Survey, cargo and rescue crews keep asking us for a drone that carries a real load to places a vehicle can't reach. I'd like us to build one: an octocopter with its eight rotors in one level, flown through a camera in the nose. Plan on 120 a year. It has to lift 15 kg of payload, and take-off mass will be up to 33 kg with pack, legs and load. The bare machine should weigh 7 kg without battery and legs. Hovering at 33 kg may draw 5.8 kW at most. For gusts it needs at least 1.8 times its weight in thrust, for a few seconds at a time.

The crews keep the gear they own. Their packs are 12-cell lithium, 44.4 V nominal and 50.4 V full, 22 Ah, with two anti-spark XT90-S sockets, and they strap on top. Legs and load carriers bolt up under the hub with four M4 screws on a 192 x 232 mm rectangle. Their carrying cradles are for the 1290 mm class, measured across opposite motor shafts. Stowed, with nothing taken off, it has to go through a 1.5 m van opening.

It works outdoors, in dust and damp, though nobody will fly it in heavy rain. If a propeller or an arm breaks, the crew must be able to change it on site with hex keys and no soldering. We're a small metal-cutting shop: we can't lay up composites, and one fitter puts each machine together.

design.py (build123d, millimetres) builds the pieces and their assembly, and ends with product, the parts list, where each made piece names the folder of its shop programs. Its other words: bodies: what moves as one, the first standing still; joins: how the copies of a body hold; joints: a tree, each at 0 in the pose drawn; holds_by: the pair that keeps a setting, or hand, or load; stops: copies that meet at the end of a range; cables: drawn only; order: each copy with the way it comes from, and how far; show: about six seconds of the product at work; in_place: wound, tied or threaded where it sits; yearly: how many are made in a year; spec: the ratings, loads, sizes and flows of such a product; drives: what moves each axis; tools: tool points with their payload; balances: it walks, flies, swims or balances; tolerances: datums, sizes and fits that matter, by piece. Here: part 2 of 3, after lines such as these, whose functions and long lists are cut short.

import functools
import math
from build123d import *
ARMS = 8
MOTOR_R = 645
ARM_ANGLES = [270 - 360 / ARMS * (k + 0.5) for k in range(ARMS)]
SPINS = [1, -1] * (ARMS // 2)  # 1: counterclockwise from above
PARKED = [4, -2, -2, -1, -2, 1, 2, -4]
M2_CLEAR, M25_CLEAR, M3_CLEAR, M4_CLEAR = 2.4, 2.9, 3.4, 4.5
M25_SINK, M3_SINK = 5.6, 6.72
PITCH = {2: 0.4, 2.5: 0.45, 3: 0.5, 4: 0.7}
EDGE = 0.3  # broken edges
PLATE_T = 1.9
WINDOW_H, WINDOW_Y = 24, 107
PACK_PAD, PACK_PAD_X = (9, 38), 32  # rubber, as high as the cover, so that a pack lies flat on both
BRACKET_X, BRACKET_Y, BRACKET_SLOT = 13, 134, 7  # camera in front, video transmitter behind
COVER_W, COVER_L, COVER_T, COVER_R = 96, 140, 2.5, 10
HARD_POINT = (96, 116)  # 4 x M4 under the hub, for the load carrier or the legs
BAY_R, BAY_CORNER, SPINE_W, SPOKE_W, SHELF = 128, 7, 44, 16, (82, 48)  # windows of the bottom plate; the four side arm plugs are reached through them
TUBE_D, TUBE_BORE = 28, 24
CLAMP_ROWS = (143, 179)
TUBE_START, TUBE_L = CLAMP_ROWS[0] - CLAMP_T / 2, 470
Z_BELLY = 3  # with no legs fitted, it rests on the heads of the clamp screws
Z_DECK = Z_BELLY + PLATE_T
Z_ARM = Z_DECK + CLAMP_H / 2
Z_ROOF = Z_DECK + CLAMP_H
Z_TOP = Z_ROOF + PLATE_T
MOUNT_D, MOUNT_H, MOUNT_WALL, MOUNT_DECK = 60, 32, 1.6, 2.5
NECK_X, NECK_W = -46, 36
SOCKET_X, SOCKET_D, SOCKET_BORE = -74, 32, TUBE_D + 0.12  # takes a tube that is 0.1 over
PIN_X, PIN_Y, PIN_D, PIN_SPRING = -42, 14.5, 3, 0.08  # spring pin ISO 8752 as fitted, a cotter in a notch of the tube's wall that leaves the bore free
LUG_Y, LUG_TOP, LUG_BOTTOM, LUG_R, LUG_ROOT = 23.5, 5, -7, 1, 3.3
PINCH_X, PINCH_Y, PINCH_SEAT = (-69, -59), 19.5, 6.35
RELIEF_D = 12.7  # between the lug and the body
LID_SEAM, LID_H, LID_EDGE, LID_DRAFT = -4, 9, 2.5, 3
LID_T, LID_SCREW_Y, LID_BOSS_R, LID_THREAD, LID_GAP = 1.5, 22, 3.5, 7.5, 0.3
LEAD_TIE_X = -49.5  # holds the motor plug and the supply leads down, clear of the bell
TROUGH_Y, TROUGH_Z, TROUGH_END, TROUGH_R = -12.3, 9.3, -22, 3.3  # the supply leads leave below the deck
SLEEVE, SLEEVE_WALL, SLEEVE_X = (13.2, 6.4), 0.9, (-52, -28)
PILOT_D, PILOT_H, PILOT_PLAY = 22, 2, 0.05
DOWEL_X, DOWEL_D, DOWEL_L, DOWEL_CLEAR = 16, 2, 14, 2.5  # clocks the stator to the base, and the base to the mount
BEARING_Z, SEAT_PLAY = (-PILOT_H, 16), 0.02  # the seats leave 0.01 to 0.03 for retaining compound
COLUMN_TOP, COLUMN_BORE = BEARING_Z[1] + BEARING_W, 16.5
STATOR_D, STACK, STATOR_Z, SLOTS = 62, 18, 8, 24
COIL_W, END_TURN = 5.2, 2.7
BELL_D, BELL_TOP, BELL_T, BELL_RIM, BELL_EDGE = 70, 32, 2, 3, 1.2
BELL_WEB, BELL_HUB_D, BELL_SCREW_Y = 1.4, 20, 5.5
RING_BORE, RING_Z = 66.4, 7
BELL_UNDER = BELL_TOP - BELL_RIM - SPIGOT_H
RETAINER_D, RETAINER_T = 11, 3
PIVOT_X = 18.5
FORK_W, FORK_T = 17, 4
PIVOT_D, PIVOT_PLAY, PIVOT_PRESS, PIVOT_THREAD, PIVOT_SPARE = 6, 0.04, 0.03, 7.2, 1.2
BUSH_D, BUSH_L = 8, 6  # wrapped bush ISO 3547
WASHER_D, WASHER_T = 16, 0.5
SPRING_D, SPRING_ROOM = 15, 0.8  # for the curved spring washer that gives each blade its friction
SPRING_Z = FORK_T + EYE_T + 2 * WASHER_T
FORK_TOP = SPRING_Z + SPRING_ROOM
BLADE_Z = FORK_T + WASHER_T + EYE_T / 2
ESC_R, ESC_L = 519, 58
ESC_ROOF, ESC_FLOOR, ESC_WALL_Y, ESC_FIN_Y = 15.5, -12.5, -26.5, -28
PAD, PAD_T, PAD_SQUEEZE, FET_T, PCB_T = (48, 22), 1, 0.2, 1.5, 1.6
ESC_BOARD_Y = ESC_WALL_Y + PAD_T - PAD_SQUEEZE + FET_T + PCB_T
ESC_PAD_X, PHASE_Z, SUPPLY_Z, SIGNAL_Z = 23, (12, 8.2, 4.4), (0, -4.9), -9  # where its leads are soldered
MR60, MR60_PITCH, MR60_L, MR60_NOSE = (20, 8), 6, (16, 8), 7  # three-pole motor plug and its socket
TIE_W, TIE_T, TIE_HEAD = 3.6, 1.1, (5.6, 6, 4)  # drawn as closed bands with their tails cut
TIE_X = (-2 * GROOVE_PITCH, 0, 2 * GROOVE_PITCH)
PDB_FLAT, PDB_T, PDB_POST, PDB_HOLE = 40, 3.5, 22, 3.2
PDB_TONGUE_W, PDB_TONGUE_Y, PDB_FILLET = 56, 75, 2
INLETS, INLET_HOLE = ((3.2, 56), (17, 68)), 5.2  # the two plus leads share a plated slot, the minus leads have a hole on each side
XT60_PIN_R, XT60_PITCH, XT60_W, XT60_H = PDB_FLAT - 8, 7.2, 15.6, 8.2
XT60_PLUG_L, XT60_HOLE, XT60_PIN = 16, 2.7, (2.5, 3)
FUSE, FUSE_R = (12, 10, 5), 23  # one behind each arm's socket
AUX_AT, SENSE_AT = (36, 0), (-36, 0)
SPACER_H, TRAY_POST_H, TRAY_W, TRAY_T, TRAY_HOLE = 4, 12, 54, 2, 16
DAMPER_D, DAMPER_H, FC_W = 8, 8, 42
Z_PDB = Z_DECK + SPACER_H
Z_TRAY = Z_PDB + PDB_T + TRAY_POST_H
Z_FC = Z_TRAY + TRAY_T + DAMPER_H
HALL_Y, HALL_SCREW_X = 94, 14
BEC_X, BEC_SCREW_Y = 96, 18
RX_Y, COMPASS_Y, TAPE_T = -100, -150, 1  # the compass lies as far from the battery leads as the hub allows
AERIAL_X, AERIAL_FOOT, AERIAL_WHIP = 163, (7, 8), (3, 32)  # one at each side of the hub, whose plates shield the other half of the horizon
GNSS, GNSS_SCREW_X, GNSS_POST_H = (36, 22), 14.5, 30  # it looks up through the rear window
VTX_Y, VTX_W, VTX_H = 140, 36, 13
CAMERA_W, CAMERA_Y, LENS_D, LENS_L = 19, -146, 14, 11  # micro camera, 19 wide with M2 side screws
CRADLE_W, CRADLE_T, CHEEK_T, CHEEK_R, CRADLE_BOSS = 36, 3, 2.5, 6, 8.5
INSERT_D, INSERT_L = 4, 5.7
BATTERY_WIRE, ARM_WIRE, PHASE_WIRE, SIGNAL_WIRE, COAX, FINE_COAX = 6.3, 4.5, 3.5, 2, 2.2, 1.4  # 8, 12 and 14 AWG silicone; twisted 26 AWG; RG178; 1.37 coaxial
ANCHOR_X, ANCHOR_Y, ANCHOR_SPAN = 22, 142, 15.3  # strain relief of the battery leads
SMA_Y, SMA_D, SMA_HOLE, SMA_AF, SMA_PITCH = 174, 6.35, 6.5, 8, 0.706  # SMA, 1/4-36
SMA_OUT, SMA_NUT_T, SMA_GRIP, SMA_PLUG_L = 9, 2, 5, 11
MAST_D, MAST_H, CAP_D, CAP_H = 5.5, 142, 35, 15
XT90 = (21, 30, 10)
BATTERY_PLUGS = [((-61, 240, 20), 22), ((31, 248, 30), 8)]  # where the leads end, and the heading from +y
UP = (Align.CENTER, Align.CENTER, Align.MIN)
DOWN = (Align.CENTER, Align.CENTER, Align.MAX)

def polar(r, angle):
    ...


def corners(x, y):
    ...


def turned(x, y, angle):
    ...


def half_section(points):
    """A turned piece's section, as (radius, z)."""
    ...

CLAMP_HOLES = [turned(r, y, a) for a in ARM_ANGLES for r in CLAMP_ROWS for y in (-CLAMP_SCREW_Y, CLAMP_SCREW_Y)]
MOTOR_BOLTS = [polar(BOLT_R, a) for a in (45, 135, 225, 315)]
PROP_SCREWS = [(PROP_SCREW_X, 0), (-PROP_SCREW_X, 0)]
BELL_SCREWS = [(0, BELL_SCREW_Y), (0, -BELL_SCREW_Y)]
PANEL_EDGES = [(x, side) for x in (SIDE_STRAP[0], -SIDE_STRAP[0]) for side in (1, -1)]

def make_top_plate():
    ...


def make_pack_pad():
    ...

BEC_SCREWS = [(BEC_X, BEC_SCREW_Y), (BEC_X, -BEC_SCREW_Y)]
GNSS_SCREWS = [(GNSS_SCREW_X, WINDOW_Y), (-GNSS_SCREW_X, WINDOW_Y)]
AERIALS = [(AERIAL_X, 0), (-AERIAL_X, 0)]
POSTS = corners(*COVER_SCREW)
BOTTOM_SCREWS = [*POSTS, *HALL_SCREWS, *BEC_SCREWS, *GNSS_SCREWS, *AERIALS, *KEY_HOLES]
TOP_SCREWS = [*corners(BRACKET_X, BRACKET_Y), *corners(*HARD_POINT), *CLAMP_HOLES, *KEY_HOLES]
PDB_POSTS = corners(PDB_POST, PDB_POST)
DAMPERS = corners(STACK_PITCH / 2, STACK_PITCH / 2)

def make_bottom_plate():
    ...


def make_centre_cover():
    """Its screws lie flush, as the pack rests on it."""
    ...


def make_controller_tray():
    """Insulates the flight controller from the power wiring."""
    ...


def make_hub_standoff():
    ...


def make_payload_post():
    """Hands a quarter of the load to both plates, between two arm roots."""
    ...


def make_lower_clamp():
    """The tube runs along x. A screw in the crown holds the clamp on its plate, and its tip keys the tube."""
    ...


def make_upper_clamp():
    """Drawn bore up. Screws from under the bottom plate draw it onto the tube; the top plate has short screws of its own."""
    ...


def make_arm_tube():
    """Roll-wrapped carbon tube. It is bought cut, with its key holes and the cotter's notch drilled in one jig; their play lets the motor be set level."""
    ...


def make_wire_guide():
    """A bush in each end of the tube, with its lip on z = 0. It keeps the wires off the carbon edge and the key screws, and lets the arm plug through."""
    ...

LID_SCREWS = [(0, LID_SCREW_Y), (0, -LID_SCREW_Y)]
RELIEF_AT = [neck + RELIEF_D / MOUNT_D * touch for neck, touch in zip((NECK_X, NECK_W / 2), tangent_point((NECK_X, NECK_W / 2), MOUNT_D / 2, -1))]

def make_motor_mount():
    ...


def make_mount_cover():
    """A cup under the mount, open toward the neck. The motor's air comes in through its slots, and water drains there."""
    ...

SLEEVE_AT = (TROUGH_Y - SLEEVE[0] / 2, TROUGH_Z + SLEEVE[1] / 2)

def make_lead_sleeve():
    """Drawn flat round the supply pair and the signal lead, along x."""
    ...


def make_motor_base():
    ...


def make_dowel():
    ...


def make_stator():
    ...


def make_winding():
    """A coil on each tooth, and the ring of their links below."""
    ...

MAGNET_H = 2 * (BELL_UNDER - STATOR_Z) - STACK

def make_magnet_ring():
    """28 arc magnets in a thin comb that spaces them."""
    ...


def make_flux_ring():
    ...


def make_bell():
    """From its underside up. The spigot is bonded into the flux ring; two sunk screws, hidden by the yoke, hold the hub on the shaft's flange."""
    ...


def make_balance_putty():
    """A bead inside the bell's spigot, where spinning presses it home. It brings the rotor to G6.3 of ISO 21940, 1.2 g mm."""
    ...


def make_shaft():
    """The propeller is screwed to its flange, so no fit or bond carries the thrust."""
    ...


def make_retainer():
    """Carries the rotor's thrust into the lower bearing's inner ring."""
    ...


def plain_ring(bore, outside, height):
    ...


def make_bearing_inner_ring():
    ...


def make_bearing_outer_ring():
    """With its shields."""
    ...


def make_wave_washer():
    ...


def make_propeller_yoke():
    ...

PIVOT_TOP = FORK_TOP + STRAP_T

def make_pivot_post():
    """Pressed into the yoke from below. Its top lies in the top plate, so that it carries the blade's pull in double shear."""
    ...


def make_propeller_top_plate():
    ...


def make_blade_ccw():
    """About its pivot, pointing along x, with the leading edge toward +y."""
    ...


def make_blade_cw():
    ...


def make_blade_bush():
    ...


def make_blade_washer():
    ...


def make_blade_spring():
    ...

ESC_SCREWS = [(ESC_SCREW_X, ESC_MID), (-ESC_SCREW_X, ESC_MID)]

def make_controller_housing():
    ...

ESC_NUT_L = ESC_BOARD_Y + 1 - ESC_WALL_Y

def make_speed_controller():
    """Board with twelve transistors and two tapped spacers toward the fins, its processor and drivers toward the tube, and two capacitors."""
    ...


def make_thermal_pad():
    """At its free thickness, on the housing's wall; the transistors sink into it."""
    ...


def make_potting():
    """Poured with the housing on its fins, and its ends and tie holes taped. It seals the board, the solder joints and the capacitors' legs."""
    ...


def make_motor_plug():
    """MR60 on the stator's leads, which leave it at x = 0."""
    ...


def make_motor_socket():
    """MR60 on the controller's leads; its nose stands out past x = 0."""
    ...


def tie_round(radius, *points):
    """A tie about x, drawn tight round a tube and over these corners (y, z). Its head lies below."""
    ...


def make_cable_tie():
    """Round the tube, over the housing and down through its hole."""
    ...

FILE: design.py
def make_lead_tie():
    """Round the mount's socket, the motor plug and the sleeve, where the pinch lug ends."""
    stub, top = RELIEF_AT[1] - math.sqrt(RELIEF_D**2 / 4 - (RELIEF_AT[0] - LEAD_TIE_X + TIE_W / 2) ** 2), MOUNT_H / 2 + MR60[1]
    end, reach = SLEEVE_AT[0] - (SLEEVE[0] - SLEEVE[1]) / 2, SLEEVE[1] / 2 / math.cos(math.radians(15))
    round_sleeve = [(end + y, SLEEVE_AT[1] + z) for y, z in (polar(reach, angle) for angle in (135, 165, 195, 225))]
    return tie_round(SOCKET_D / 2, (stub, LUG_BOTTOM), (stub, LUG_TOP), (MR60[0] / 2, top), (0.3 * MR60[1] - MR60[0] / 2, top), *round_sleeve)


def make_anchor_tie():
    """Ties two battery leads down onto the bottom plate, whose top face is z = 0."""
    with BuildSketch() as loop:
        with Locations((0, -PLATE_T)):
            Rectangle(2 * BATTERY_WIRE, PLATE_T + BATTERY_WIRE, align=(Align.CENTER, Align.MIN))
        fillet(loop.vertices().group_by(Axis.Y)[-1], BATTERY_WIRE / 2)
    with BuildPart() as tie:
        with BuildSketch(Plane.XZ):
            add(loop.sketch)
            offset(amount=TIE_T)
            add(loop.sketch, mode=Mode.SUBTRACT)
        extrude(amount=TIE_W / 2, both=True)
        with Locations((0, 0, BATTERY_WIRE + TIE_T / 2)):
            Box(*TIE_HEAD, rotation=(0, 0, 90), align=UP)
    return tie.part


# ================================================================ electronics in the hub
def board_outline():
    with BuildSketch() as outline:
        RegularPolygon(PDB_FLAT, ARMS, major_radius=False)
        Rectangle(PDB_TONGUE_W, PDB_TONGUE_Y, align=(Align.CENTER, Align.MIN))
        fillet(outline.vertices(), PDB_FILLET)
    return outline.sketch


def make_distribution_board():
    with BuildPart() as board:
        with BuildSketch():
            add(board_outline())
            with Locations(*PDB_POSTS):
                Circle(PDB_HOLE / 2, mode=Mode.SUBTRACT)
            with Locations((0, INLETS[0][1])):
                SlotCenterToCenter(2 * INLETS[0][0], INLET_HOLE, mode=Mode.SUBTRACT)
            with Locations(*[(side * INLETS[1][0], INLETS[1][1]) for side in (1, -1)]):
                Circle(INLET_HOLE / 2, mode=Mode.SUBTRACT)
            with Locations(*[turned(XT60_PIN_R, side * XT60_PITCH / 2, a) for a in ARM_ANGLES for side in (1, -1)]):
                Circle(XT60_HOLE / 2, mode=Mode.SUBTRACT)
        extrude(amount=PDB_T)
    return board.part


def xt_outline(width, height):
    """The keyed section of an XT plug: two corners are cut off on the minus pole's side."""
    with BuildSketch() as outline:
        Rectangle(width, height)
        chamfer(outline.vertices().group_by(Axis.X)[0], height * 0.3)
    return outline.sketch


XT60_NOSE = (13.6, 6.4, 7.5)


def make_arm_socket():
    """XT60PW-F. It lies on the board, and its nose stands out past the edge at x = 0."""
    with BuildPart() as socket:
        Box(PDB_FLAT - XT60_PIN_R + 2, XT60_W, XT60_H, align=(Align.MAX, Align.CENTER, Align.MIN))
        extrude(Plane.YZ * Pos(0, XT60_H / 2) * xt_outline(*XT60_NOSE[:2]), amount=XT60_NOSE[2])
        with Locations(*[(XT60_PIN_R - PDB_FLAT, side * XT60_PITCH / 2) for side in (1, -1)]):
            Cylinder(XT60_PIN[0] / 2, XT60_PIN[1], align=DOWN)
    return socket.part


def make_arm_fuse():
    with BuildPart() as fuse:
        Box(*FUSE, align=UP)
    return fuse.part


def make_arm_plug():
    with BuildPart() as plug:
        extrude(Plane.YZ * xt_outline(XT60_W, XT60_H), amount=XT60_PLUG_L)
        extrude(Plane.YZ * xt_outline(XT60_NOSE[0] - 0.06, XT60_NOSE[1] - 0.06), amount=XT60_NOSE[2], mode=Mode.SUBTRACT)
    return plug.part


def make_battery_plug():
    """XT90, with its leads at y = 0."""
    width, length, height = XT90
    with BuildPart() as plug:
        extrude(Plane.XZ * Rot(0, 0, 180) * xt_outline(width, height), amount=-length)
        extrude(Plane.XZ.offset(-length) * Rot(0, 0, 180) * xt_outline(width - 2, height - 2), amount=11, mode=Mode.SUBTRACT)
        with Locations(Plane.XZ.offset(11 - length)):
            with GridLocations(11, 0, 2, 1):
                Cylinder(2.25, 10, align=DOWN)
        with Locations((0, 9, height / 2), (0, 9, -height / 2)):
            with GridLocations(0, 3, 1, 4):
                Box(width - 9, 1.2, 0.8, mode=Mode.SUBTRACT)
    return plug.part


def make_board_spacer():
    return plain_ring(3.2, 6, SPACER_H)


def make_tray_post():
    return hex_ring(5.5, 3, TRAY_POST_H)


def make_damper():
    with BuildPart() as damper:
        r = DAMPER_D / 2
        revolve(half_section([(1.5, 0), (r, 0), (r, 1.5), (r - 0.8, DAMPER_H / 2), (r, DAMPER_H - 1.5), (r, DAMPER_H), (1.5, DAMPER_H)]), Axis.Z)
    return damper.part


FC_SOCKET = (4, 14, 3)


def make_flight_controller():
    """Processor, gyroscope and barometer, with a row of sockets on each side of both faces."""
    with BuildPart() as fc:
        with BuildSketch():
            RectangleRounded(FC_W, FC_W, 4)
            with Locations(*DAMPERS):
                Circle(M3_CLEAR / 2, mode=Mode.SUBTRACT)
        extrude(amount=PCB_T)
        with Locations((0, 0, PCB_T)):
            Box(14, 14, 1.4, align=UP)
            with Locations((11, 0), (-11, 3), (-11, -3), (0, 11), (0, -11)):
                Box(3, 3, 1, align=UP)
        with Locations((0, 0, PCB_T), (0, 0, -FC_SOCKET[2])):
            with PolarLocations((FC_W - FC_SOCKET[0]) / 2, 4):
                Box(*FC_SOCKET, align=UP)
    return fc.part


HALL = (17.5, 12, 20)
HALL_INNER, HALL_WINDOW = 0.5, (7.5, 10, 8)


def make_current_sensor():
    """A split Hall ring, which closes round one plus lead; drawn for the lead at +x."""
    with BuildPart() as sensor:
        with Locations((HALL_INNER + HALL[0] / 2, 0)):
            Box(*HALL, align=UP)
        fillet(sensor.edges().filter_by(Axis.Y).group_by(Axis.Z)[-1], 6)
        with BuildSketch(Plane.XZ):
            with Locations((HALL_WINDOW[0], HALL_WINDOW[1])):
                Circle(HALL_WINDOW[2] / 2)
        extrude(amount=HALL[1], both=True, mode=Mode.SUBTRACT)
        with Locations((HALL_SCREW_X, 0)):
            Cylinder(3 / 2, 9, align=UP, mode=Mode.SUBTRACT)
    return sensor.part


BEC = (28, 46)
BEC_POST = 8


def make_regulator():
    """Two step-down converters on one board, with its own posts."""
    with BuildPart() as bec:
        with Locations((0, BEC_SCREW_Y), (0, -BEC_SCREW_Y)):
            Cylinder(3, BEC_POST, align=UP)
            Cylinder(3 / 2, BEC_POST, align=UP, mode=Mode.SUBTRACT)
        with BuildSketch(Plane.XY.offset(BEC_POST)):
            RectangleRounded(*BEC, 2)
        extrude(amount=PCB_T)
        with Locations((0, 0, BEC_POST + PCB_T)):
            with Locations((6, 7), (6, -7)):
                Box(10, 10, 5, align=UP)
            with Locations((5, 18), (5, -18)):
                Cylinder(3.2, 7, align=UP)
            with Locations((2.5 - BEC[0] / 2, 0)):
                Box(5, 26, 5, align=UP)
    return bec.part


RX = (24, 18)


def make_receiver():
    """Two radios, with a coaxial socket at each end and the flight controller's socket behind."""
    with BuildPart() as rx:
        Box(*RX, PCB_T, align=UP)
        with Locations((0, 0, PCB_T)):
            with Locations((0, -2)):
                Box(14, 10, 2, align=UP)
            with GridLocations(RX[0] - 3, 0, 2, 1):
                Box(3, 3, 2, align=UP)
            with Locations((0, RX[1] / 2 - 2)):
                Box(14, 4, 4, align=UP)
    return rx.part


def make_receiver_aerial():
    """A quarter-wave whip on a tapped foot."""
    with BuildPart() as aerial:
        Cylinder(AERIAL_FOOT[0] / 2, AERIAL_FOOT[1], align=UP)
        Cylinder(AERIAL_WHIP[0] / 2, AERIAL_WHIP[1], align=UP)
        Cylinder(3 / 2, AERIAL_FOOT[1] - 1, align=UP, mode=Mode.SUBTRACT)
    return aerial.part


def make_compass():
    with BuildPart() as compass:
        Box(*RX, PCB_T, align=UP)
        with Locations((0, 0, PCB_T)):
            Box(3, 3, 1, align=UP)
            with Locations((0, RX[1] / 2 - 2)):
                Box(9, 4, 4, align=UP)
    return compass.part


def make_satellite_receiver():
    """With its patch aerial on top, and its socket below."""
    with BuildPart() as gnss:
        with BuildSketch():
            RectangleRounded(*GNSS, 2)
            with GridLocations(2 * GNSS_SCREW_X, 0, 2, 1):
                Circle(M3_CLEAR / 2, mode=Mode.SUBTRACT)
        extrude(amount=PCB_T)
        with Locations((0, 0, PCB_T)):
            Box(18, 18, 4, align=UP)
        with Locations((4, 2 - GNSS[1] / 2)):
            Box(8, 4, 3, align=DOWN)
    return gnss.part


def make_satellite_post():
    return hex_ring(5.5, 3, GNSS_POST_H)


def make_foam_tape():
    with BuildPart() as tape:
        Box(*RX, TAPE_T, align=UP)
    return tape.part


def make_video_transmitter():
    """Hangs under the top plate, with its fins and fan down."""
    with BuildPart() as vtx:
        with BuildSketch():
            RectangleRounded(VTX_W, VTX_W, 3)
        extrude(amount=-VTX_H)
        with Locations((0, 0, -VTX_H)):
            with GridLocations(4, 0, 7, 1):
                Box(2.4, VTX_W, 3.5, align=UP, mode=Mode.SUBTRACT)
            Cylinder(11, 4, align=UP, mode=Mode.SUBTRACT)
            Cylinder(5, 4, align=UP)
            with PolarLocations(7.5, 7):
                Box(6, 0.8, 4, align=UP)
        with Locations((BRACKET_X, BRACKET_Y - VTX_Y), (-BRACKET_X, BRACKET_Y - VTX_Y)):
            Cylinder(3 / 2, 8.5, align=DOWN, mode=Mode.SUBTRACT)
    return vtx.part


def make_camera():
    """Looks toward -y."""
    with BuildPart() as camera:
        Box(CAMERA_W, 16, CAMERA_W)
        fillet(camera.edges().filter_by(Axis.Y), 2)
        with Locations(Plane.XZ.offset(8)):
            Cylinder(LENS_D / 2 - 1, LENS_L, align=UP)
            with Locations((0, 0, LENS_L)):
                Cylinder(LENS_D / 2, 5, align=DOWN)
                Cylinder(LENS_D / 2 - 2, 0.8, align=DOWN, mode=Mode.SUBTRACT)
        with Locations(Plane.YZ.offset(CAMERA_W / 2), Plane.ZY.offset(CAMERA_W / 2)):
            Cylinder(2 / 2, 4.5, align=DOWN, mode=Mode.SUBTRACT)
    return camera.part


CRADLE_DROP = Z_ROOF - Z_ARM
CRADLE_Y = -BRACKET_Y - CAMERA_Y


def make_camera_bracket():
    """Hangs under the top plate at z = 0; the camera tilts between its cheeks and is clamped there."""
    with BuildPart() as bracket:
        with BuildSketch():
            with Locations((0, CRADLE_Y / 2 - 0.5)):
                RectangleRounded(CRADLE_W, CRADLE_Y + 2 * CHEEK_R, 4)
        extrude(amount=-CRADLE_T)
        with BuildSketch(Plane.YZ.offset(CAMERA_W / 2)):
            Rectangle(2 * CHEEK_R, CRADLE_DROP, align=(Align.CENTER, Align.MAX))
            with Locations((0, -CRADLE_DROP)):
                Circle(CHEEK_R)
                Circle(M2_CLEAR / 2, mode=Mode.SUBTRACT)
        cheek = extrude(amount=CHEEK_T)
        mirror(cheek, about=Plane.YZ)
        with Locations((BRACKET_X, CRADLE_Y), (-BRACKET_X, CRADLE_Y)):
            Cylinder(CRADLE_BOSS / 2, 8, align=DOWN)
            Cylinder(INSERT_D / 2, 8, align=DOWN, mode=Mode.SUBTRACT)
    return bracket.part


def hex_ring(af, bore, height):
    with BuildPart() as ring:
        with BuildSketch():
            RegularPolygon(af / 2, 6, major_radius=False)
            Circle(bore / 2, mode=Mode.SUBTRACT)
        extrude(amount=height)
    return ring.part


def make_antenna_jack():
    """Right-angle SMA bulkhead jack; its flange bears under the top plate at z = 0."""
    with BuildPart() as jack:
        Cylinder(SMA_D / 2, PLATE_T + SMA_OUT, align=UP)
        with BuildSketch():
            RegularPolygon(SMA_AF / 2, 6, major_radius=False)
        extrude(amount=-2)
        with Locations((0, 0, -2)):
            Box(6.5, 6.5, 8, align=DOWN)
    return jack.part


def make_jack_nut():
    return hex_ring(SMA_AF, SMA_D, SMA_NUT_T)


def make_antenna_connector():
    with BuildPart() as plug:
        add(hex_ring(SMA_AF, SMA_D, SMA_GRIP + 1))
        with Locations((0, 0, SMA_GRIP)):
            Cylinder(SMA_AF / 2 - 0.2, SMA_PLUG_L - SMA_GRIP, align=UP)
    return plug.part


MAST_Z = Z_TOP + SMA_OUT - SMA_GRIP + SMA_PLUG_L


def make_antenna():
    """Mushroom antenna: strain relief, coaxial stem and cap."""
    top = Z_TOP + MAST_H - MAST_Z
    with BuildPart() as antenna:
        revolve(half_section([(0, 0), (3.4, 0), (3.4, 14), (MAST_D / 2, 20), (MAST_D / 2, top - CAP_H - 5), (5, top - CAP_H), (CAP_D / 2, top - CAP_H), (CAP_D / 2, top), (0, top)]), Axis.Z)
        rims = antenna.edges().filter_by(GeomType.CIRCLE).group_by(SortBy.RADIUS)[-1].sort_by(Axis.Z)
        fillet(rims[-1], 9)
        fillet(antenna.edges().filter_by(GeomType.CIRCLE).group_by(SortBy.RADIUS)[-1].sort_by(Axis.Z)[0], 3)
    return antenna.part


# ================================================================ standard parts
def screw(head, d, length, key, socket_top, socket_depth):
    """head: its section from the shank outward and up to the axis."""
    with BuildPart() as part:
        revolve(half_section([(0, -length), (0.38 * d, -length), (d / 2, 0.12 * d - length), *head]), Axis.Z)
        with BuildSketch(Plane.XY.offset(socket_top)):
            RegularPolygon(key / 2, 6, major_radius=False)
        extrude(amount=-socket_depth, mode=Mode.SUBTRACT)
    return part.part


def make_cap_screw(d, length):
    r, key = {2: (1.9, 1.5), 3: (2.75, 2.5), 4: (3.5, 3)}[d]  # ISO 4762
    return screw([(d / 2, 0), (r, 0), (r, 0.9 * d), (r - 0.1 * d, d), (0, d)], d, length, key, d, 0.55 * d)


def make_button_screw(d, length):
    r, high, key = {3: (2.85, 1.65, 2), 4: (3.8, 2.2, 2.5)}[d]  # ISO 7380
    return screw([(d / 2, 0), (r, 0), (r, 0.15 * high), (0.91 * r, 0.4 * high), (0.7 * r, 0.78 * high), (0.42 * r, high), (0, high)], d, length, key, high, 0.65 * high)


def make_countersunk_screw(d, length):
    r, key = {2.5: (M25_SINK / 2, 1.5), 3: (M3_SINK / 2, 2)}[d]  # ISO 10642
    return screw([(d / 2, d / 2 - r), (r, 0), (0, 0)], d, length, key, 0, 0.37 * d)


def make_mount_pin():
    with BuildPart() as pin:
        Cylinder((PIN_D + PIN_SPRING) / 2, MOUNT_H, align=UP)
        chamfer(pin.edges().filter_by(GeomType.CIRCLE), EDGE)
        Hole(PIN_D / 2 - 0.6)
    return pin.part


def make_insert():
    with BuildPart() as insert:
        Cylinder(INSERT_D / 2, INSERT_L, align=DOWN)
        Hole(3 / 2)
    return insert.part


# ================================================================ places
FLIP = Rot(180, 0, 0)
AT_ARM = [Rot(0, 0, a) * Pos(0, 0, Z_ARM) for a in ARM_ANGLES]
AT_TIP = [arm * Pos(MOTOR_R, 0, 0) for arm in AT_ARM]
AT_ESC = [arm * Pos(ESC_R, 0, 0) for arm in AT_ARM]
AT_MOTOR = [tip * Pos(0, 0, MOUNT_H / 2) for tip in AT_TIP]
AT_ROTOR = [motor * Rot(0, 0, 90 + parked) for motor, parked in zip(AT_MOTOR, PARKED)]
AT_PROP = [rotor * Pos(0, 0, BELL_TOP) for rotor in AT_ROTOR]
AT_PIVOT = [[prop * Rot(0, 0, a) * Pos(PIVOT_X, 0, 0) for a in (0, 180)] for prop in AT_PROP]
AT_OUTLET = [Rot(0, 0, a) * Pos(PDB_FLAT, 0, Z_PDB + PDB_T) for a in ARM_ANGLES]
AT_PLUG = [Pos(*at) * Rot(0, 0, heading) * Rot(0, roll, 0) for (at, heading), roll in zip(BATTERY_PLUGS, (180, 0))]
AT_CRADLE = Pos(0, CAMERA_Y, Z_ROOF)
Z_MOTOR_PLUG = MOUNT_H / 2 + MR60[1] / 2


# ================================================================ wiring
def lead(d, finish, points, place=Location()):
    """A wire along these corners, each rounded as widely as its two legs allow."""
    points = [(place * Pos(*p)).position for p in points]
    legs = [b - a for a, b in zip(points, points[1:])]
    ways = [leg.normalized() for leg in legs]
    bends = [0, *(math.tan(math.radians(a.get_angle(b)) / 2) for a, b in zip(ways, ways[1:])), 0]
    through = [(points[0], ways[0])]
    for k in range(1, len(legs)):
        cut = bends[k] * min(8 * d, legs[k - 1].length / (bends[k - 1] + bends[k]), legs[k].length / (bends[k] + bends[k + 1]))
        start, end = points[k] - ways[k - 1] * cut, points[k] + ways[k] * cut
        middle = (start + end) / 2
        through += [(start, ways[k - 1]), (middle + (points[k] - middle) / (1 + math.hypot(1, bends[k])), (ways[k - 1] + ways[k]).normalized()), (end, ways[k])]
    through.append((points[-1], ways[-1]))
    kept = [p for p, after in zip(through, through[1:]) if (p[0] - after[0]).length > 0.5] + through[-1:]
    return {"d": d, "finish": finish, "through": [["frame", [round(v, 2) for v in at], [round(v, 4) for v in way]] for at, way in kept]}


RED, BLACK, WHITE = "#c8282e plastic", "#161617 plastic", "#dddddd plastic"


def arm_wires(k):
    """Supply and signal run out through the tube, turn in the mount's hollow, and come back through the trough to the controller."""
    out, root, pad = MOTOR_R, TUBE_START, ESC_R + ESC_PAD_X
    plug, outlet = PDB_FLAT + XT60_PLUG_L, Z_PDB + PDB_T + XT60_H / 2 - Z_ARM
    turn, tied, sleeved = out + SLEEVE_X[1] + 14, out + SLEEVE_X[0] - 7, TROUGH_Y - SLEEVE_WALL
    wires = []
    for side, finish, in_tube, y, swing, z in ((1, RED, (-1.8, -7.7), sleeved - 1.52 * ARM_WIRE, (-71, -31, 13), SUPPLY_Z[0]), (-1, BLACK, (5, -5.5), sleeved - 0.51 * ARM_WIRE, (-67, -18, 10), SUPPLY_Z[1])):
        pole, end = side * XT60_PITCH / 2, ESC_BOARD_Y + ARM_WIRE / 2
        wires.append(lead(ARM_WIRE, finish, [
            (plug, pole, outlet), (root + 60, pole, outlet), (root + 100, 0, -side * 3.5 - 4), (root + 140, *in_tube), (turn, *in_tube),
            (turn, y, SLEEVE_AT[1]), (tied, y, SLEEVE_AT[1]), (out + swing[0], *swing[1:]), (pad + 13, end, z), (pad, end, z)], AT_ARM[k]))
    skew = (ARM_ANGLES[k] + 45) % 90 - 45  # of the arm, against the flight controller's nearest side
    socket, z = math.copysign(3.5, skew), Z_FC + PCB_T + FC_SOCKET[2] / 2 - Z_ARM
    y, end = sleeved - 2.03 * ARM_WIRE - SIGNAL_WIRE / 2, ESC_BOARD_Y + SIGNAL_WIRE / 2
    wires.append(lead(SIGNAL_WIRE, WHITE, [
        (*turned(FC_W / 2, socket, -skew), z), (*turned(FC_W / 2 + 5, socket, -skew), z), (42, -2, 11), (root - 20, -6, 4), (root + 120, -6, 4), (root + 180, -7.5, -4),
        (turn - 7, -7.5, -4), (turn - 8, -19, 3), (turn - 5, y, SLEEVE_AT[1]), (tied + 2, y, SLEEVE_AT[1]), (out - 70, -28, 0), (pad + 11, end - 2, SIGNAL_Z), (pad + 8, end, SIGNAL_Z), (pad, end, SIGNAL_Z)], AT_ARM[k]))
    deck, end, socket = MOUNT_H / 2 + PHASE_WIRE / 2, ESC_BOARD_Y + PHASE_WIRE / 2, out + NECK_X - sum(MR60_L)
    for y, z, (leave, arch, enter) in zip((MR60_PITCH, 0, -MR60_PITCH), PHASE_Z, ((16, (18, -3, 28), 5), (15, (13, -3, 20), 7), (8, (15, -20, 8), 9))):
        wires.append(lead(PHASE_WIRE, BLACK, [(pad, end, z), (pad + leave, end, z), (pad + arch[0], *arch[1:]), (socket - enter, y, Z_MOTOR_PLUG), (socket, y, Z_MOTOR_PLUG)], AT_ARM[k]))
        coil = MOUNT_H / 2 + STATOR_Z - END_TURN - PHASE_WIRE / 2
        wires.append(lead(PHASE_WIRE, BLACK, [(NECK_X, y, Z_MOTOR_PLUG), (NECK_X + 2, y, Z_MOTOR_PLUG), (NECK_X + 9, y, deck), (-31, y, deck), (-23, y, coil)], AT_TIP[k]))
    return wires


def battery_wires():
    """From the board, each plus through its own current sensor and minus past it, under the anchor ties and out to the plugs."""
    wires, r = [], BATTERY_WIRE / 2
    board, deck, past = Z_PDB + PDB_T + r, Z_DECK + r, HALL_INNER + HALL[0] + r + 1
    for side, plug in zip((-1, 1), AT_PLUG):
        plus, minus = [(INLETS[0][0], INLETS[0][1] + 8, board), (HALL_WINDOW[0], HALL_Y - 16, board), (HALL_WINDOW[0], WINDOW_Y + 8, board)], [(past, HALL_Y - 12, board), (past + 1, WINDOW_Y + 6, board)]
        for finish, (x, y0), way, pole in ((RED, INLETS[0], plus, -1), (BLACK, INLETS[1], minus, 1)):
            way += [(ANCHOR_X + pole * r, ANCHOR_Y + y, deck) for y in (-12, 12)]
            ends = [tuple((plug * Pos(4 * pole, y, 0)).position) for y in (-22, 0)]
            wires.append(lead(BATTERY_WIRE, finish, [(side * x, y0, board), *[(side * a, b, c) for a, b, c in way], *ends]))
    return wires


def hub_wires():
    edge, under, board = FC_W / 2, Z_FC - FC_SOCKET[2] / 2, Z_PDB + PDB_T
    bec, bec_z = BEC_X - BEC[0] / 2, Z_DECK + BEC_POST + PCB_T + 2.5
    taped, rim, round_bay = Z_DECK + TAPE_T + PCB_T + 2, Z_DECK + FINE_COAX / 2, [polar(BAY_R + 4, angle) for angle in (-67.5, -45, -22.5, -8)]
    return [
        *[lead(1.8, finish, [(AUX_AT[0], y, board), (AUX_AT[0], y, board + 11), (bec - 16, y, board + 11), (bec - 8, y, bec_z), (bec, y, bec_z)]) for y, finish in ((1.25, RED), (-1.25, BLACK))],
        lead(2.5, WHITE, [(bec, 8, bec_z), (bec - 10, 8, bec_z), (bec - 32, 3, under), (edge, 3, under)]),  # 5 V and 12 V to the flight controller
        lead(SIGNAL_WIRE, WHITE, [(SENSE_AT[0], 0, board), (SENSE_AT[0], 0, under), (-edge, 0, under)]),  # battery voltage
        *[lead(1.2, finish, [(x, RX_Y + RX[1] / 2, taped), (x, RX_Y + 18, taped), (x, -40, under), (x, -edge, under)]) for x, finish in ((-5.5, BLACK), (-4, RED), (-2.5, WHITE))],  # receiver
        *[lead(FINE_COAX, BLACK, [(side * RX[0] / 2, RX_Y, taped - 1), (side * RX[0], RX_Y, taped - 1), *[(side * x, y, rim) for x, y in round_bay], (side * (AERIAL_X - AERIAL_FOOT[0] / 2), 0, taped)]) for side in (1, -1)],
        lead(SIGNAL_WIRE, WHITE, [(3, COMPASS_Y + RX[1] / 2, taped), (3, COMPASS_Y + 22, taped), (4, RX_Y - 10, taped + 5), (4, RX_Y + 22, taped + 5), (4, -40, under), (4, -edge, under)]),  # compass
        lead(SIGNAL_WIRE, WHITE, [(0, CAMERA_Y + 8, Z_ARM), (0, CAMERA_Y + 40, Z_ARM), (0, -50, under), (0, -edge, under)]),  # camera
        lead(2.5, WHITE, [(-4, edge, under), (-4, 60, under), (-4, 90, under - 1), (-4, VTX_Y - VTX_W / 2, under - 1)]),  # video transmitter
        *[lead(SIGNAL_WIRE, WHITE, [(side * 1.1, edge, under), (side * 1.1, 45, under), (side * 4, 75, Z_DECK + 17.5), (side * 4, HALL_Y - HALL[1] / 2, Z_DECK + 17.5)]) for side in (1, -1)],  # current sensors
        lead(SIGNAL_WIRE, WHITE, [(4, edge, under), (4, 60, under), (4, 80, Z_DECK + GNSS_POST_H - 1.5), (4, WINDOW_Y - GNSS[1] / 2, Z_DECK + GNSS_POST_H - 1.5)]),  # satellite receiver
        lead(COAX, "#a9743f plastic", [(0, VTX_Y + VTX_W / 2, Z_ROOF - 6), (0, SMA_Y - 3.25, Z_ROOF - 6)]),
    ]


if __name__ == "__main__":
    lower, upper, tube, guide = make_lower_clamp(), make_upper_clamp(), make_arm_tube(), make_wire_guide()
    standoff, hard_post, pack_pad = make_hub_standoff(), make_payload_post(), make_pack_pad()
    mount, lid, pin, base, dowel = make_motor_mount(), make_mount_cover(), make_mount_pin(), make_motor_base(), make_dowel()
    stator, winding, magnets, flux_ring = make_stator(), make_winding(), make_magnet_ring(), make_flux_ring()
    bell, putty, shaft, retainer, wave = make_bell(), make_balance_putty(), make_shaft(), make_retainer(), make_wave_washer()
    inner, outer = make_bearing_inner_ring(), make_bearing_outer_ring()
    yoke, strap, pivot_post, ccw, cw = make_propeller_yoke(), make_propeller_top_plate(), make_pivot_post(), make_blade_ccw(), make_blade_cw()
    bush, washer, spring = make_blade_bush(), make_blade_washer(), make_blade_spring()
    housing, esc, pad, potting = make_controller_housing(), make_speed_controller(), make_thermal_pad(), make_potting()
    tie, lead_tie, anchor, sleeve = make_cable_tie(), make_lead_tie(), make_anchor_tie(), make_lead_sleeve()
    socket, plug, xt90, motor_plug, motor_socket = make_arm_socket(), make_arm_plug(), make_battery_plug(), make_motor_plug(), make_motor_socket()
    spacer, post, damper, insert = make_board_spacer(), make_tray_post(), make_damper(), make_insert()
    tape, aerial, gnss_post = make_foam_tape(), make_receiver_aerial(), make_satellite_post()
    arm_fuse, hall = make_arm_fuse(), make_current_sensor()
    sunk_m25, sunk_m3 = make_countersunk_screw(2.5, 6), make_countersunk_screw(3, 10)
    button_5, button_8, button_16 = make_button_screw(3, 5), make_button_screw(3, 8), make_button_screw(3, 16)
    pivot_screw, payload_screw = make_button_screw(4, 6), make_button_screw(4, 10)
    cap_m2, cap_10, cap_12, cap_30, cap_m4 = make_cap_screw(2, 6), make_cap_screw(3, 10), make_cap_screw(3, 12), make_cap_screw(3, 30), make_cap_screw(4, 10)
    assembly = Compound(children=[
        Pos(0, 0, Z_BELLY) * make_bottom_plate(),  # Bottom plate-1
        Pos(0, 0, Z_ROOF) * make_top_plate(),  # Top plate-1
        Pos(0, 0, Z_TOP) * make_centre_cover(),  # Centre cover-1
        *[Pos(x + side * PACK_PAD_X, 0, Z_TOP) * pack_pad for x, side in PANEL_EDGES],  # Battery pad
        *[Pos(x, y, Z_DECK) * standoff for x, y in POSTS],  # Hub standoff
        *[Pos(x, y, Z_DECK) * hard_post for x, y in corners(*HARD_POINT)],  # Payload post
        *[Pos(x, y, Z_BELLY) * FLIP * payload_screw for x, y in corners(*HARD_POINT)],  # Payload screw, thread lock
        *[Pos(x, y, Z_BELLY) * FLIP * button_8 for x, y in BOTTOM_SCREWS],  # Bottom screw, thread lock
        *[Pos(x, y, Z_TOP + COVER_T) * sunk_m3 for x, y in POSTS],  # Cover screw, thread lock
        *[arm * Pos(r, 0, 0) * lower for arm in AT_ARM for r in CLAMP_ROWS],  # Lower clamp

        *[arm * Pos(r, 0, 0) * FLIP * upper for arm in AT_ARM for r in CLAMP_ROWS],  # Upper clamp
        *[Pos(x, y, Z_BELLY) * FLIP * cap_30 for x, y in CLAMP_HOLES],  # Clamp screw, thread lock
        *[arm * Pos(TUBE_START, 0, 0) * tube for arm in AT_ARM],  # Arm tube
        *[arm * Pos(r, 0, 0) * Rot(0, a, 0) * guide for arm in AT_ARM for r, a in ((TUBE_START, -90), (TUBE_START + TUBE_L, 90))],  # Wire guide
        *[tip * mount for tip in AT_TIP],  # Motor mount
        *[tip * Pos(PIN_X, PIN_Y, -MOUNT_H / 2) * pin for tip in AT_TIP],  # Mount pin
        *[tip * Pos(x, PINCH_Y, LUG_TOP) * cap_12 for tip in AT_TIP for x in PINCH_X],  # Pinch screw, thread lock
        *[tip * Pos(SLEEVE_X[0], *SLEEVE_AT) * sleeve for tip in AT_TIP],  # Lead sleeve
        *[tip * Pos(NECK_X, 0, Z_MOTOR_PLUG) * motor_plug for tip in AT_TIP],  # Motor plug
        *[tip * Pos(NECK_X - MR60_L[0], 0, Z_MOTOR_PLUG) * motor_socket for tip in AT_TIP],  # Motor socket
        *[tip * Pos(LEAD_TIE_X, 0, 0) * lead_tie for tip in AT_TIP],  # Lead tie
        *[tip * Pos(0, 0, LID_SEAM) * lid for tip in AT_TIP],  # Mount cover
        *[tip * Pos(x, y, LID_SEAM - LID_T) * FLIP * button_8 for tip in AT_TIP for x, y in LID_SCREWS],  # Mount cover screw, thread lock
        *[motor * base for motor in AT_MOTOR],  # Motor base
        *[motor * Pos(DOWEL_X, 0, -PILOT_H) * dowel for motor in AT_MOTOR],  # Motor dowel
        *[motor * Pos(x, y, -MOUNT_DECK) * FLIP * cap_m4 for motor in AT_MOTOR for x, y in MOTOR_BOLTS],  # Motor screw, thread lock
        *[motor * Pos(0, 0, STATOR_Z) * stator for motor in AT_MOTOR],  # Stator
        *[motor * Pos(0, 0, STATOR_Z) * winding for motor in AT_MOTOR],  # Stator winding
        *[motor * Pos(0, 0, z) * outer for motor in AT_MOTOR for z in BEARING_Z],  # Bearing outer ring
        *[rotor * Pos(0, 0, z) * inner for rotor in AT_ROTOR for z in BEARING_Z],  # Bearing inner ring
        *[rotor * Pos(0, 0, COLUMN_TOP) * wave for rotor in AT_ROTOR],  # Wave washer
        *[rotor * shaft for rotor in AT_ROTOR],  # Shaft
        *[rotor * Pos(0, 0, BEARING_Z[0] - RETAINER_T) * FLIP * retainer for rotor in AT_ROTOR],  # Retainer
        *[rotor * Pos(0, 0, BEARING_Z[0] - RETAINER_T) * FLIP * sunk_m3 for rotor in AT_ROTOR],  # Retainer screw, thread lock
        *[rotor * Pos(0, 0, BELL_UNDER) * bell for rotor in AT_ROTOR],  # Bell
        *[prop * Pos(x, y, 0) * sunk_m25 for prop in AT_PROP for x, y in BELL_SCREWS],  # Bell screw, thread lock
        *[prop * Pos(0, 0, -BELL_WEB) * putty for prop in AT_PROP],  # Balance putty
        *[rotor * Pos(0, 0, RING_Z) * flux_ring for rotor in AT_ROTOR],  # Flux ring
        *[rotor * Pos(0, 0, BELL_UNDER - MAGNET_H) * magnets for rotor in AT_ROTOR],  # Magnet ring
        *[prop * yoke for prop in AT_PROP],  # Propeller yoke
        *[prop * Pos(x, y, FORK_T) * cap_10 for prop in AT_PROP for x, y in PROP_SCREWS],  # Yoke screw, thread lock
        *[pivot * pivot_post for pair in AT_PIVOT for pivot in pair],  # Pivot post
        *[pivot * Pos(0, 0, BLADE_Z - BUSH_L / 2) * bush for pair in AT_PIVOT for pivot in pair],  # Blade bush
        *[pivot * Pos(0, 0, z) * washer for pair in AT_PIVOT for z in (FORK_T, SPRING_Z - WASHER_T) for pivot in pair],  # Blade washer
        *[pivot * Pos(0, 0, SPRING_Z) * spring for pair in AT_PIVOT for pivot in pair],  # Blade spring washer
        *[pivot * Pos(0, 0, BLADE_Z) * ccw for pair in AT_PIVOT[0::2] for pivot in pair],  # Propeller blade CCW
        *[pivot * Pos(0, 0, BLADE_Z) * cw for pair in AT_PIVOT[1::2] for pivot in pair],  # Propeller blade CW
        *[prop * Pos(0, 0, FORK_TOP) * strap for prop in AT_PROP],  # Propeller top plate
        *[pivot * Pos(0, 0, PIVOT_TOP) * pivot_screw for pair in AT_PIVOT for pivot in pair],  # Pivot screw, thread lock
        *[place * housing for place in AT_ESC],  # Controller housing
        *[place * esc for place in AT_ESC],  # Speed controller
        *[place * pad for place in AT_ESC],  # Thermal pad
        *[place * Pos(x, ESC_FIN_Y, z) * Rot(90, 0, 0) * cap_m2 for place in AT_ESC for x, z in ESC_SCREWS],  # Controller screw, thread lock
        *[place * potting for place in AT_ESC],  # Potting
        *[place * Pos(x, 0, 0) * tie for place in AT_ESC for x in TIE_X],  # Cable tie
        *[Pos(x, y, Z_DECK) * spacer for x, y in PDB_POSTS],  # Board spacer
        *[Pos(x, y, Z_BELLY) * FLIP * button_16 for x, y in PDB_POSTS],  # Board screw, thread lock
        Pos(0, 0, Z_PDB) * make_distribution_board(),  # Distribution board-1
        *[place * Pos(FUSE_R - PDB_FLAT, 0, 0) * arm_fuse for place in AT_OUTLET],  # Arm fuse
        *[place * socket for place in AT_OUTLET],  # Arm socket
        *[place * Pos(0, 0, XT60_H / 2) * plug for place in AT_OUTLET],  # Arm plug
        *[place * xt90 for place in AT_PLUG],  # Battery plug
        *[Pos(x, ANCHOR_Y, Z_DECK) * anchor for x in (ANCHOR_X, -ANCHOR_X)],  # Anchor tie
        *[Pos(x, y, Z_PDB + PDB_T) * post for x, y in PDB_POSTS],  # Tray post
        Pos(0, 0, Z_TRAY) * make_controller_tray(),  # Controller tray-1
        *[Pos(x, y, Z_TRAY + TRAY_T) * button_5 for x, y in PDB_POSTS],  # Tray screw, thread lock
        *[Pos(x, y, Z_TRAY + TRAY_T) * damper for x, y in DAMPERS],  # Damper
        *[Pos(x, y, z) * side * button_5 for z, side in ((Z_TRAY, FLIP), (Z_FC + PCB_T, Location())) for x, y in DAMPERS],  # Damper screw, thread lock
        Pos(0, 0, Z_FC) * make_flight_controller(),  # Flight controller-1
        *[Pos(0, HALL_Y, Z_DECK) * Rot(0, 0, a) * hall for a in (0, 180)],  # Current sensor
        Pos(BEC_X, 0, Z_DECK) * make_regulator(),  # Regulator-1
        *[Pos(0, y, Z_DECK) * tape for y in (RX_Y, COMPASS_Y)],  # Foam tape
        Pos(0, RX_Y, Z_DECK + TAPE_T) * make_receiver(),  # Receiver-1
        *[Pos(x, y, Z_DECK) * aerial for x, y in AERIALS],  # Receiver aerial
        Pos(0, COMPASS_Y, Z_DECK + TAPE_T) * make_compass(),  # Compass-1
        *[Pos(x, y, Z_DECK) * gnss_post for x, y in GNSS_SCREWS],  # Satellite receiver post
        Pos(0, WINDOW_Y, Z_DECK + GNSS_POST_H) * make_satellite_receiver(),  # Satellite receiver-1
        *[Pos(x, y, Z_DECK + GNSS_POST_H + PCB_T) * button_8 for x, y in GNSS_SCREWS],  # Satellite receiver screw, thread lock
        Pos(0, VTX_Y, Z_ROOF) * make_video_transmitter(),  # Video transmitter-1
        AT_CRADLE * make_camera_bracket(),  # Camera bracket-1
        *[AT_CRADLE * Pos(x, CRADLE_Y, 0) * insert for x in (BRACKET_X, -BRACKET_X)],  # Insert
        Pos(0, CAMERA_Y, Z_ARM) * make_camera(),  # Camera-1
        *[Pos(0, CAMERA_Y, Z_ARM) * Rot(0, a, 0) * Pos(0, 0, CAMERA_W / 2 + CHEEK_T) * cap_m2 for a in (90, -90)],  # Camera screw
        *[Pos(x, y, Z_TOP) * button_8 for x, y in TOP_SCREWS],  # Top screw, thread lock
        Pos(0, SMA_Y, Z_ROOF) * make_antenna_jack(),  # Antenna jack-1
        Pos(0, SMA_Y, Z_TOP) * make_jack_nut(),  # Jack nut-1
        Pos(0, SMA_Y, Z_TOP + SMA_OUT - SMA_GRIP) * make_antenna_connector(),  # Antenna connector-1
        Pos(0, SMA_Y, MAST_Z) * make_antenna(),  # Antenna-1
    ])


# ================================================================ product
def some(name, first, last=None):
    return [f"{name}-{n}" for n in range(first, (last or first) + 1)]


def of(name, k, count=1):
    """The copies of a piece that belong to arm k."""
    return some(name, k * count + 1, (k + 1) * count)


def one(name, k):
    return of(name, k)[0]


def blades(k):
    return of("Propeller blade CCW" if SPINS[k] > 0 else "Propeller blade CW", k // 2, 2)


def arm_way(k, x, y=0):
    return [round(v, 6) for v in turned(x, y, ARM_ANGLES[k])] + [0]


def put(copies, way, travel=40):
    return {"put": copies, "from": way, "travel": travel}


def tapped(d, starts, way, depth, pitch=None, male=False):
    return [{"male": male, "d": d, "pitch": pitch or PITCH[d], "from": list(at), "to": [a + depth * w for a, w in zip(at, way)]} for at in starts]


def made(folder, material, finish, **more):
    return {"folder": folder, "material": material, "finish": finish, **more}


def bought(name, material, finish, grams, **more):
    return {"bought": name, "material": material, "finish": finish, "grams": grams, **more}


def standard(name, finish="blackened steel"):
    return {"bought": name, "finish": finish}


def fits(*rounds):
    """Round fits about z, each as (diameter, z, ISO 286 band on that size) and, if it is off the axis, its x."""
    return {"general": "ISO 2768-fH", "features": [{"at": [d / 2 + sum(x), 0, z], "size": band, "ra": 0.8, **({"position": 0.04} if x else {})} for d, z, band, *x in rounds]}


ABOVE, BELOW = [0, 0, 1], [0, 0, -1]
EACH = range(ARMS)


def arm_steps(k):
    """Rotor, motor and controller are built aside, then the arm from them. The controller's leads are drawn through before the motor closes the hatch."""
    inboard, outboard, finned = arm_way(k, -1), arm_way(k, 1), arm_way(k, 0, -1)
    rings, guides = list(zip(of("Bearing outer ring", k, 2), of("Bearing inner ring", k, 2))), of("Wire guide", k, 2)
    return [
        {"group": f"rotor {k + 1}", "steps": [
            {"put": of("Bell", k)}, put(of("Shaft", k), BELOW, 15), put(of("Bell screw, thread lock", k, 2), ABOVE, 10), put(of("Flux ring", k), BELOW), put(of("Magnet ring", k), BELOW),
            {"put": of("Balance putty", k), "in_place": "poured"}]},  # on the balancing machine, once the glue has cured
        {"group": f"motor {k + 1}", "steps": [
            {"put": of("Motor base", k)}, put(of("Motor dowel", k), BELOW, 15), put(list(rings[0]), BELOW, 12), put(list(rings[1]), ABOVE, 12), put(of("Stator", k) + of("Stator winding", k), ABOVE, 25),
            put(of("Wave washer", k), ABOVE, 10), put([f"@rotor {k + 1}"], ABOVE), put(of("Retainer", k), BELOW, 10), put(of("Retainer screw, thread lock", k), BELOW, 15)]},
        {"group": f"board {k + 1}", "steps": [{"put": of("Speed controller", k)}, put(of("Thermal pad", k), finned, 10)]},
        {"group": f"controller {k + 1}", "steps": [  # the board slides in 3 clear of the wall, and only then is drawn onto it
            {"put": of("Controller housing", k)}, {"put": [f"@board {k + 1}"], "path": [arm_way(k, 0, 3), arm_way(k, -65)]},
            put(of("Controller screw, thread lock", k, 2), finned, 15), {"put": of("Potting", k), "in_place": "poured"}]},
        {"group": f"tube {k + 1}", "steps": [{"put": of("Arm tube", k)}, put(guides[:1], inboard, 50), put(guides[1:], outboard, 50)]},
        {"group": f"arm {k + 1}", "steps": [
            {"put": of("Motor mount", k)}, put([f"@tube {k + 1}"], inboard, 45), put(of("Mount pin", k), ABOVE), put(of("Pinch screw, thread lock", k, 2), ABOVE, 20),
            put([f"@controller {k + 1}"], [*arm_way(k, 0, -0.6)[:2], 0.8], 45), {"put": of("Cable tie", k, 3), "in_place": "tied"}, put(of("Lead sleeve", k), ABOVE, 15),
            put([f"@motor {k + 1}"], ABOVE, 15), put(of("Motor screw, thread lock", k, 4), BELOW), put(of("Motor plug", k), ABOVE, 15), {"put": of("Lead tie", k), "in_place": "tied"},
            put(of("Motor socket", k), inboard, 10), put(of("Mount cover", k), BELOW, 15), put(of("Mount cover screw, thread lock", k, 2), BELOW, 15)]},
    ]


def propeller_steps(k):
    """Blades are paired by their moment about the eye, within 2 g mm. The propeller is then balanced whole on its pilot, by scraping the heavier tip."""
    washers = of("Blade washer", k, 4)
    return [
        *({"group": f"blade {k + 1}{side}", "steps": [{"put": [blade]}, put([bush], ABOVE, 10)]} for side, blade, bush in zip("ab", blades(k), of("Blade bush", k, 2))),
        {"group": f"propeller {k + 1}", "steps": [
            {"put": of("Propeller yoke", k)}, put(of("Pivot post", k, 2), BELOW, 20), put(washers[:2], ABOVE, 15), *(put([f"@blade {k + 1}{side}"], ABOVE, 20) for side in "ab"),
            put(washers[2:], ABOVE, 10), put(of("Blade spring washer", k, 2), ABOVE, 10), put(of("Propeller top plate", k), ABOVE, 10), put(of("Pivot screw, thread lock", k, 2), ABOVE, 15)]},
    ]


def root_steps(k):
    """The tips of the lower key screws locate the tube, and each arm is clamped fast before the next is laid in."""
    return [put([f"@arm {k + 1}"], ABOVE), put(of("Upper clamp", k, 2), ABOVE), put(of("Clamp screw, thread lock", k, 4), BELOW), put(of("Arm plug", k), arm_way(k, 1), 12)]


def every(name, count=1):
    return some(name, 1, ARMS * count)


LAMINATE = "phenolic laminate"
BLADE_NYLON = "PA6-GF30"
CARBON, GRAPHITE, ANODISED, PAINTED = "#38383b plastic", "#38383b anodised", "#1d1d20 anodised", "#1d1d20 paint"
ALUMINIUM, HARD_ALUMINIUM = "aluminium 6061-T6", "aluminium 7075-T6"
STATOR_UNIT = "wound outrunner stator 6218, 24 slots, 200 rpm/V, 44.4 V 70 A, sensorless"
ANTENNA_UNIT = "mushroom antenna 5.8 GHz with SMA plug"

product = {
    "name": "Octocopter heavy-lift drone, 1290 mm",
    "yearly": 120,
    "balances": True,
    "pieces": {
        "Bottom plate": made("bottom_plate", HARD_ALUMINIUM, GRAPHITE),
        "Top plate": made("top_plate", HARD_ALUMINIUM, GRAPHITE),
        "Centre cover": made("centre_cover", LAMINATE, CARBON),
        "Controller tray": made("controller_tray", LAMINATE, CARBON),
        "Mount cover": made("mount_cover", "PA6-GF30", "#1d1d20 plastic"),
        "Hub standoff": made("hub_standoff", ALUMINIUM, ANODISED),
        "Payload post": made("payload_post", ALUMINIUM, ANODISED),
        "Lower clamp": made("lower_clamp", ALUMINIUM, ANODISED),
        "Upper clamp": made("upper_clamp", ALUMINIUM, ANODISED),
        "Motor mount": made("motor_mount", ALUMINIUM, ANODISED),
        "Motor base": made("motor_base", ALUMINIUM, ANODISED),
        "Bell": made("bell", ALUMINIUM, ANODISED),
        "Flux ring": made("flux_ring", "mild steel S235", PAINTED),
        "Shaft": made("shaft", "stainless steel 303", "stainless steel"),
        "Retainer": made("retainer", "stainless steel 303", "stainless steel"),
        "Propeller yoke": made("propeller_yoke", HARD_ALUMINIUM, ANODISED),
        "Propeller top plate": made("propeller_top_plate", HARD_ALUMINIUM, ANODISED),
        "Pivot post": made("pivot_post", "stainless steel 420", "stainless steel"),
        "Propeller blade CCW": made("blade_ccw", BLADE_NYLON, "#3c3b40 plastic"),
        "Propeller blade CW": made("blade_cw", BLADE_NYLON, "#3c3b40 plastic"),
        "Controller housing": made("controller_housing", "aluminium 6063-T6", ANODISED),
        "Camera bracket": made("camera_bracket", "PA12", "black plastic"),
        "Wire guide": made("wire_guide", "PA6", "black plastic"),
        "Distribution board": made("distribution_board", "FR4", "green plastic"),
        "Arm tube": bought(f"carbon fibre tube, roll wrapped, {TUBE_D} x {TUBE_BORE} x {TUBE_L}, cut and cross-drilled", "carbon fibre", "#2c2c2e plastic", 120),
        "Stator": bought(STATOR_UNIT, "electrical steel M270-35A", "steel", 135),
        "Stator winding": bought(STATOR_UNIT, "copper", "copper", 58),
        "Magnet ring": bought("rotor magnet ring for a 6218 outrunner, 28 poles, N45SH", "neodymium", "nickel", 46),
        "Bearing outer ring": {"bought": "BEARING 698"},
        "Bearing inner ring": {"bought": "BEARING 698"},
        "Wave washer": bought("bearing preload wave washer 8.2 x 11, free height 1", "spring steel", "steel", 0.1),
        "Balance putty": bought("two-part epoxy balancing putty", "epoxy", "#2f62b8 plastic", 0.1),
        "Blade bush": bought(f"wrapped plain bush ISO 3547, PTFE lined, {PIVOT_D} x {BUSH_D} x {BUSH_L}", "stainless steel 316", "stainless steel", 1),
        "Blade washer": bought("nylon friction washer 6.2 x 16 x 0.5", "PA6", "black plastic", 0.1),
        "Blade spring washer": bought(f"curved spring washer, one wave, 6.4 x {SPRING_D} x 0.35, free height 1.3, 66 N/mm", "stainless spring steel 301", "stainless steel", 0.4),
        "Speed controller": bought("brushless speed controller board, 120 A, 6 to 14 cells, 100 V transistors and capacitors, sensorless, soft start", "FR4", "#17181a plastic", 30,
                                   threads=tapped(2, [(x, ESC_WALL_Y, z) for x, z in ESC_SCREWS], (0, 1, 0), ESC_NUT_L)),
        "Thermal pad": bought("adhesive thermal pad 48 x 22 x 1", "silicone", "grey plastic", 2),
        "Potting": bought("two-part polyurethane potting resin, black, 7 ml", "polyurethane", "#17181a plastic", 8),
        "Lead sleeve": bought("silicone sleeving 9 x 0.9, 24 long", "silicone", "black rubber", 0.8),
        "Battery pad": bought("self-adhesive rubber pad 38 x 9 x 2.5", "rubber EPDM", "#3c3b40 rubber", 1),
        "Motor plug": bought("MR60 three-pole plug, 60 A", "PA6", "black plastic", 3.5),
        "Motor socket": bought("MR60 three-pole socket, 60 A", "PA6", "black plastic", 3.5),
        "Cable tie": bought("cable tie 3.6 x 150, UV black", "PA6", "black plastic", 0.6, flexible=True),
        "Lead tie": bought("cable tie 3.6 x 200, UV black", "PA6", "black plastic", 0.7, flexible=True),
        "Anchor tie": bought("cable tie 3.6 x 100, UV black", "PA6", "black plastic", 0.3, flexible=True),
        "Arm socket": bought("XT60PW-F socket, 60 A", "PA6", "yellow plastic", 4),
        "Arm plug": bought("XT60 plug, 60 A", "PA6", "yellow plastic", 3.5),
        "Arm fuse": bought("surface-mount fuse 60 A, 75 V DC, 12 x 10 x 5", "FR4", "white plastic", 1.5),
        "Battery plug": bought("XT90 battery plug, 90 A", "PA6", "#f2d03a plastic", 8),
        "Board spacer": bought("nylon spacer 3.2 x 6 x 4", "PA6", "white plastic", 0.1),
        "Tray post": bought("hexagon spacer M3 x 12, tapped through", "brass C360", "brass", 2, threads=tapped(3, [(0, 0, 0)], ABOVE, TRAY_POST_H)),
        "Damper": bought("rubber vibration damper 8 x 8, M3 both ends", "rubber", "#2f62b8 plastic", 1, threads=tapped(3, [(0, 0, 0)], ABOVE, DAMPER_H / 2) + tapped(3, [(0, 0, DAMPER_H)], BELOW, DAMPER_H / 2)),
        "Flight controller": bought("flight controller board, 5 V, 12 outputs, with gyroscopes, accelerometers and barometer", "FR4", "#1c2c55 plastic", 12),
        "Current sensor": bought("split-core Hall current sensor 300 A, 5 V", "PBT-GF30", "black plastic", 8, threads=tapped(3, [(HALL_SCREW_X, 0, 0)], ABOVE, 9)),
        "Regulator": bought("step-down regulator board, 100 V in, 5 V 3 A and 12 V 3 A out", "FR4", "#1c2c55 plastic", 18, threads=tapped(3, [(0, y, 0) for _, y in BEC_SCREWS], ABOVE, BEC_POST)),
        "Foam tape": bought("double-sided foam tape 24 x 18 x 1", "foam", "grey plastic", 0.1),
        "Receiver": bought("diversity radio receiver 2.4 GHz, 5 V", "FR4", "#1c2c55 plastic", 3),
        "Receiver aerial": bought("quarter-wave whip aerial 2.4 GHz with M3 foot", "PA6", "black plastic", 1.5, threads=tapped(3, [(0, 0, 0)], ABOVE, AERIAL_FOOT[1] - 1)),
        "Compass": bought("three-axis compass board, 5 V", "FR4", "#17181a plastic", 2),
        "Satellite receiver": bought("GNSS receiver board with patch aerial, 5 V", "FR4", "#17181a plastic", 9),
        "Satellite receiver post": bought(f"hexagon spacer M3 x {GNSS_POST_H}, tapped through", ALUMINIUM, ANODISED, 1.6, threads=tapped(3, [(0, 0, 0)], ABOVE, GNSS_POST_H)),
        "Video transmitter": bought("video transmitter 5.8 GHz, 5 W output, 12 V 2 A, with heat sink and fan", ALUMINIUM, ANODISED, 32, threads=tapped(3, [(x, BRACKET_Y - VTX_Y, 0) for x in (BRACKET_X, -BRACKET_X)], BELOW, 8.5)),
        "Camera": bought("micro camera 19 mm, 1500 TVL, 12 V", "ABS", "black plastic", 9, threads=[t for s in (1, -1) for t in tapped(2, [(s * CAMERA_W / 2, 0, 0)], (-s, 0, 0), 4.5)]),
        "Antenna jack": bought("right-angle SMA bulkhead jack", "brass C360", "gold", 5, threads=tapped(SMA_D, [(0, 0, 0)], ABOVE, PLATE_T + SMA_OUT, SMA_PITCH, True)),
        "Jack nut": bought("SMA panel nut 1/4-36", "brass C360", "gold", 0.4, threads=tapped(SMA_D, [(0, 0, 0)], ABOVE, SMA_NUT_T, SMA_PITCH)),
        "Antenna connector": bought(ANTENNA_UNIT, "brass C360", "gold", 3, threads=tapped(SMA_D, [(0, 0, 0)], ABOVE, SMA_GRIP, SMA_PITCH)),
        "Antenna": bought(ANTENNA_UNIT, "ABS", "black plastic", 12),
        "Insert": {"bought": f"INSERT M3x{INSERT_L}"},
        "Mount pin": bought(f"slotted spring pin ISO 8752 {PIN_D} x {MOUNT_H}", "stainless spring steel 301", "stainless steel", 1),
        "Motor dowel": standard(f"ISO2338 {DOWEL_D}x{DOWEL_L}", "stainless steel"),
        "Clamp screw, thread lock": standard("ISO4762 M3x30"),
        "Retainer screw, thread lock": standard("ISO10642 M3x10"),
        "Bell screw, thread lock": standard("ISO10642 M2.5x6"),
        "Yoke screw, thread lock": standard("ISO4762 M3x10"),
        "Bottom screw, thread lock": standard("ISO7380 M3x8"),
        "Top screw, thread lock": standard("ISO7380 M3x8"),
        "Mount cover screw, thread lock": standard("ISO7380 M3x8"),
        "Satellite receiver screw, thread lock": standard("ISO7380 M3x8"),
        "Cover screw, thread lock": standard("ISO10642 M3x10", "stainless steel"),
        "Payload screw, thread lock": standard("ISO7380 M4x10"),
        "Controller screw, thread lock": standard("ISO4762 M2x6"),
        "Board screw, thread lock": standard("ISO7380 M3x16"),
        "Tray screw, thread lock": standard("ISO7380 M3x5"),
        "Damper screw, thread lock": standard("ISO7380 M3x5"),
        "Pivot screw, thread lock": standard("ISO7380 M4x6", "stainless steel"),
        "Pinch screw, thread lock": standard("ISO4762 M3x12"),
        "Motor screw, thread lock": standard("ISO4762 M4x10"),
        "Camera screw": standard("ISO4762 M2x6"),
    },
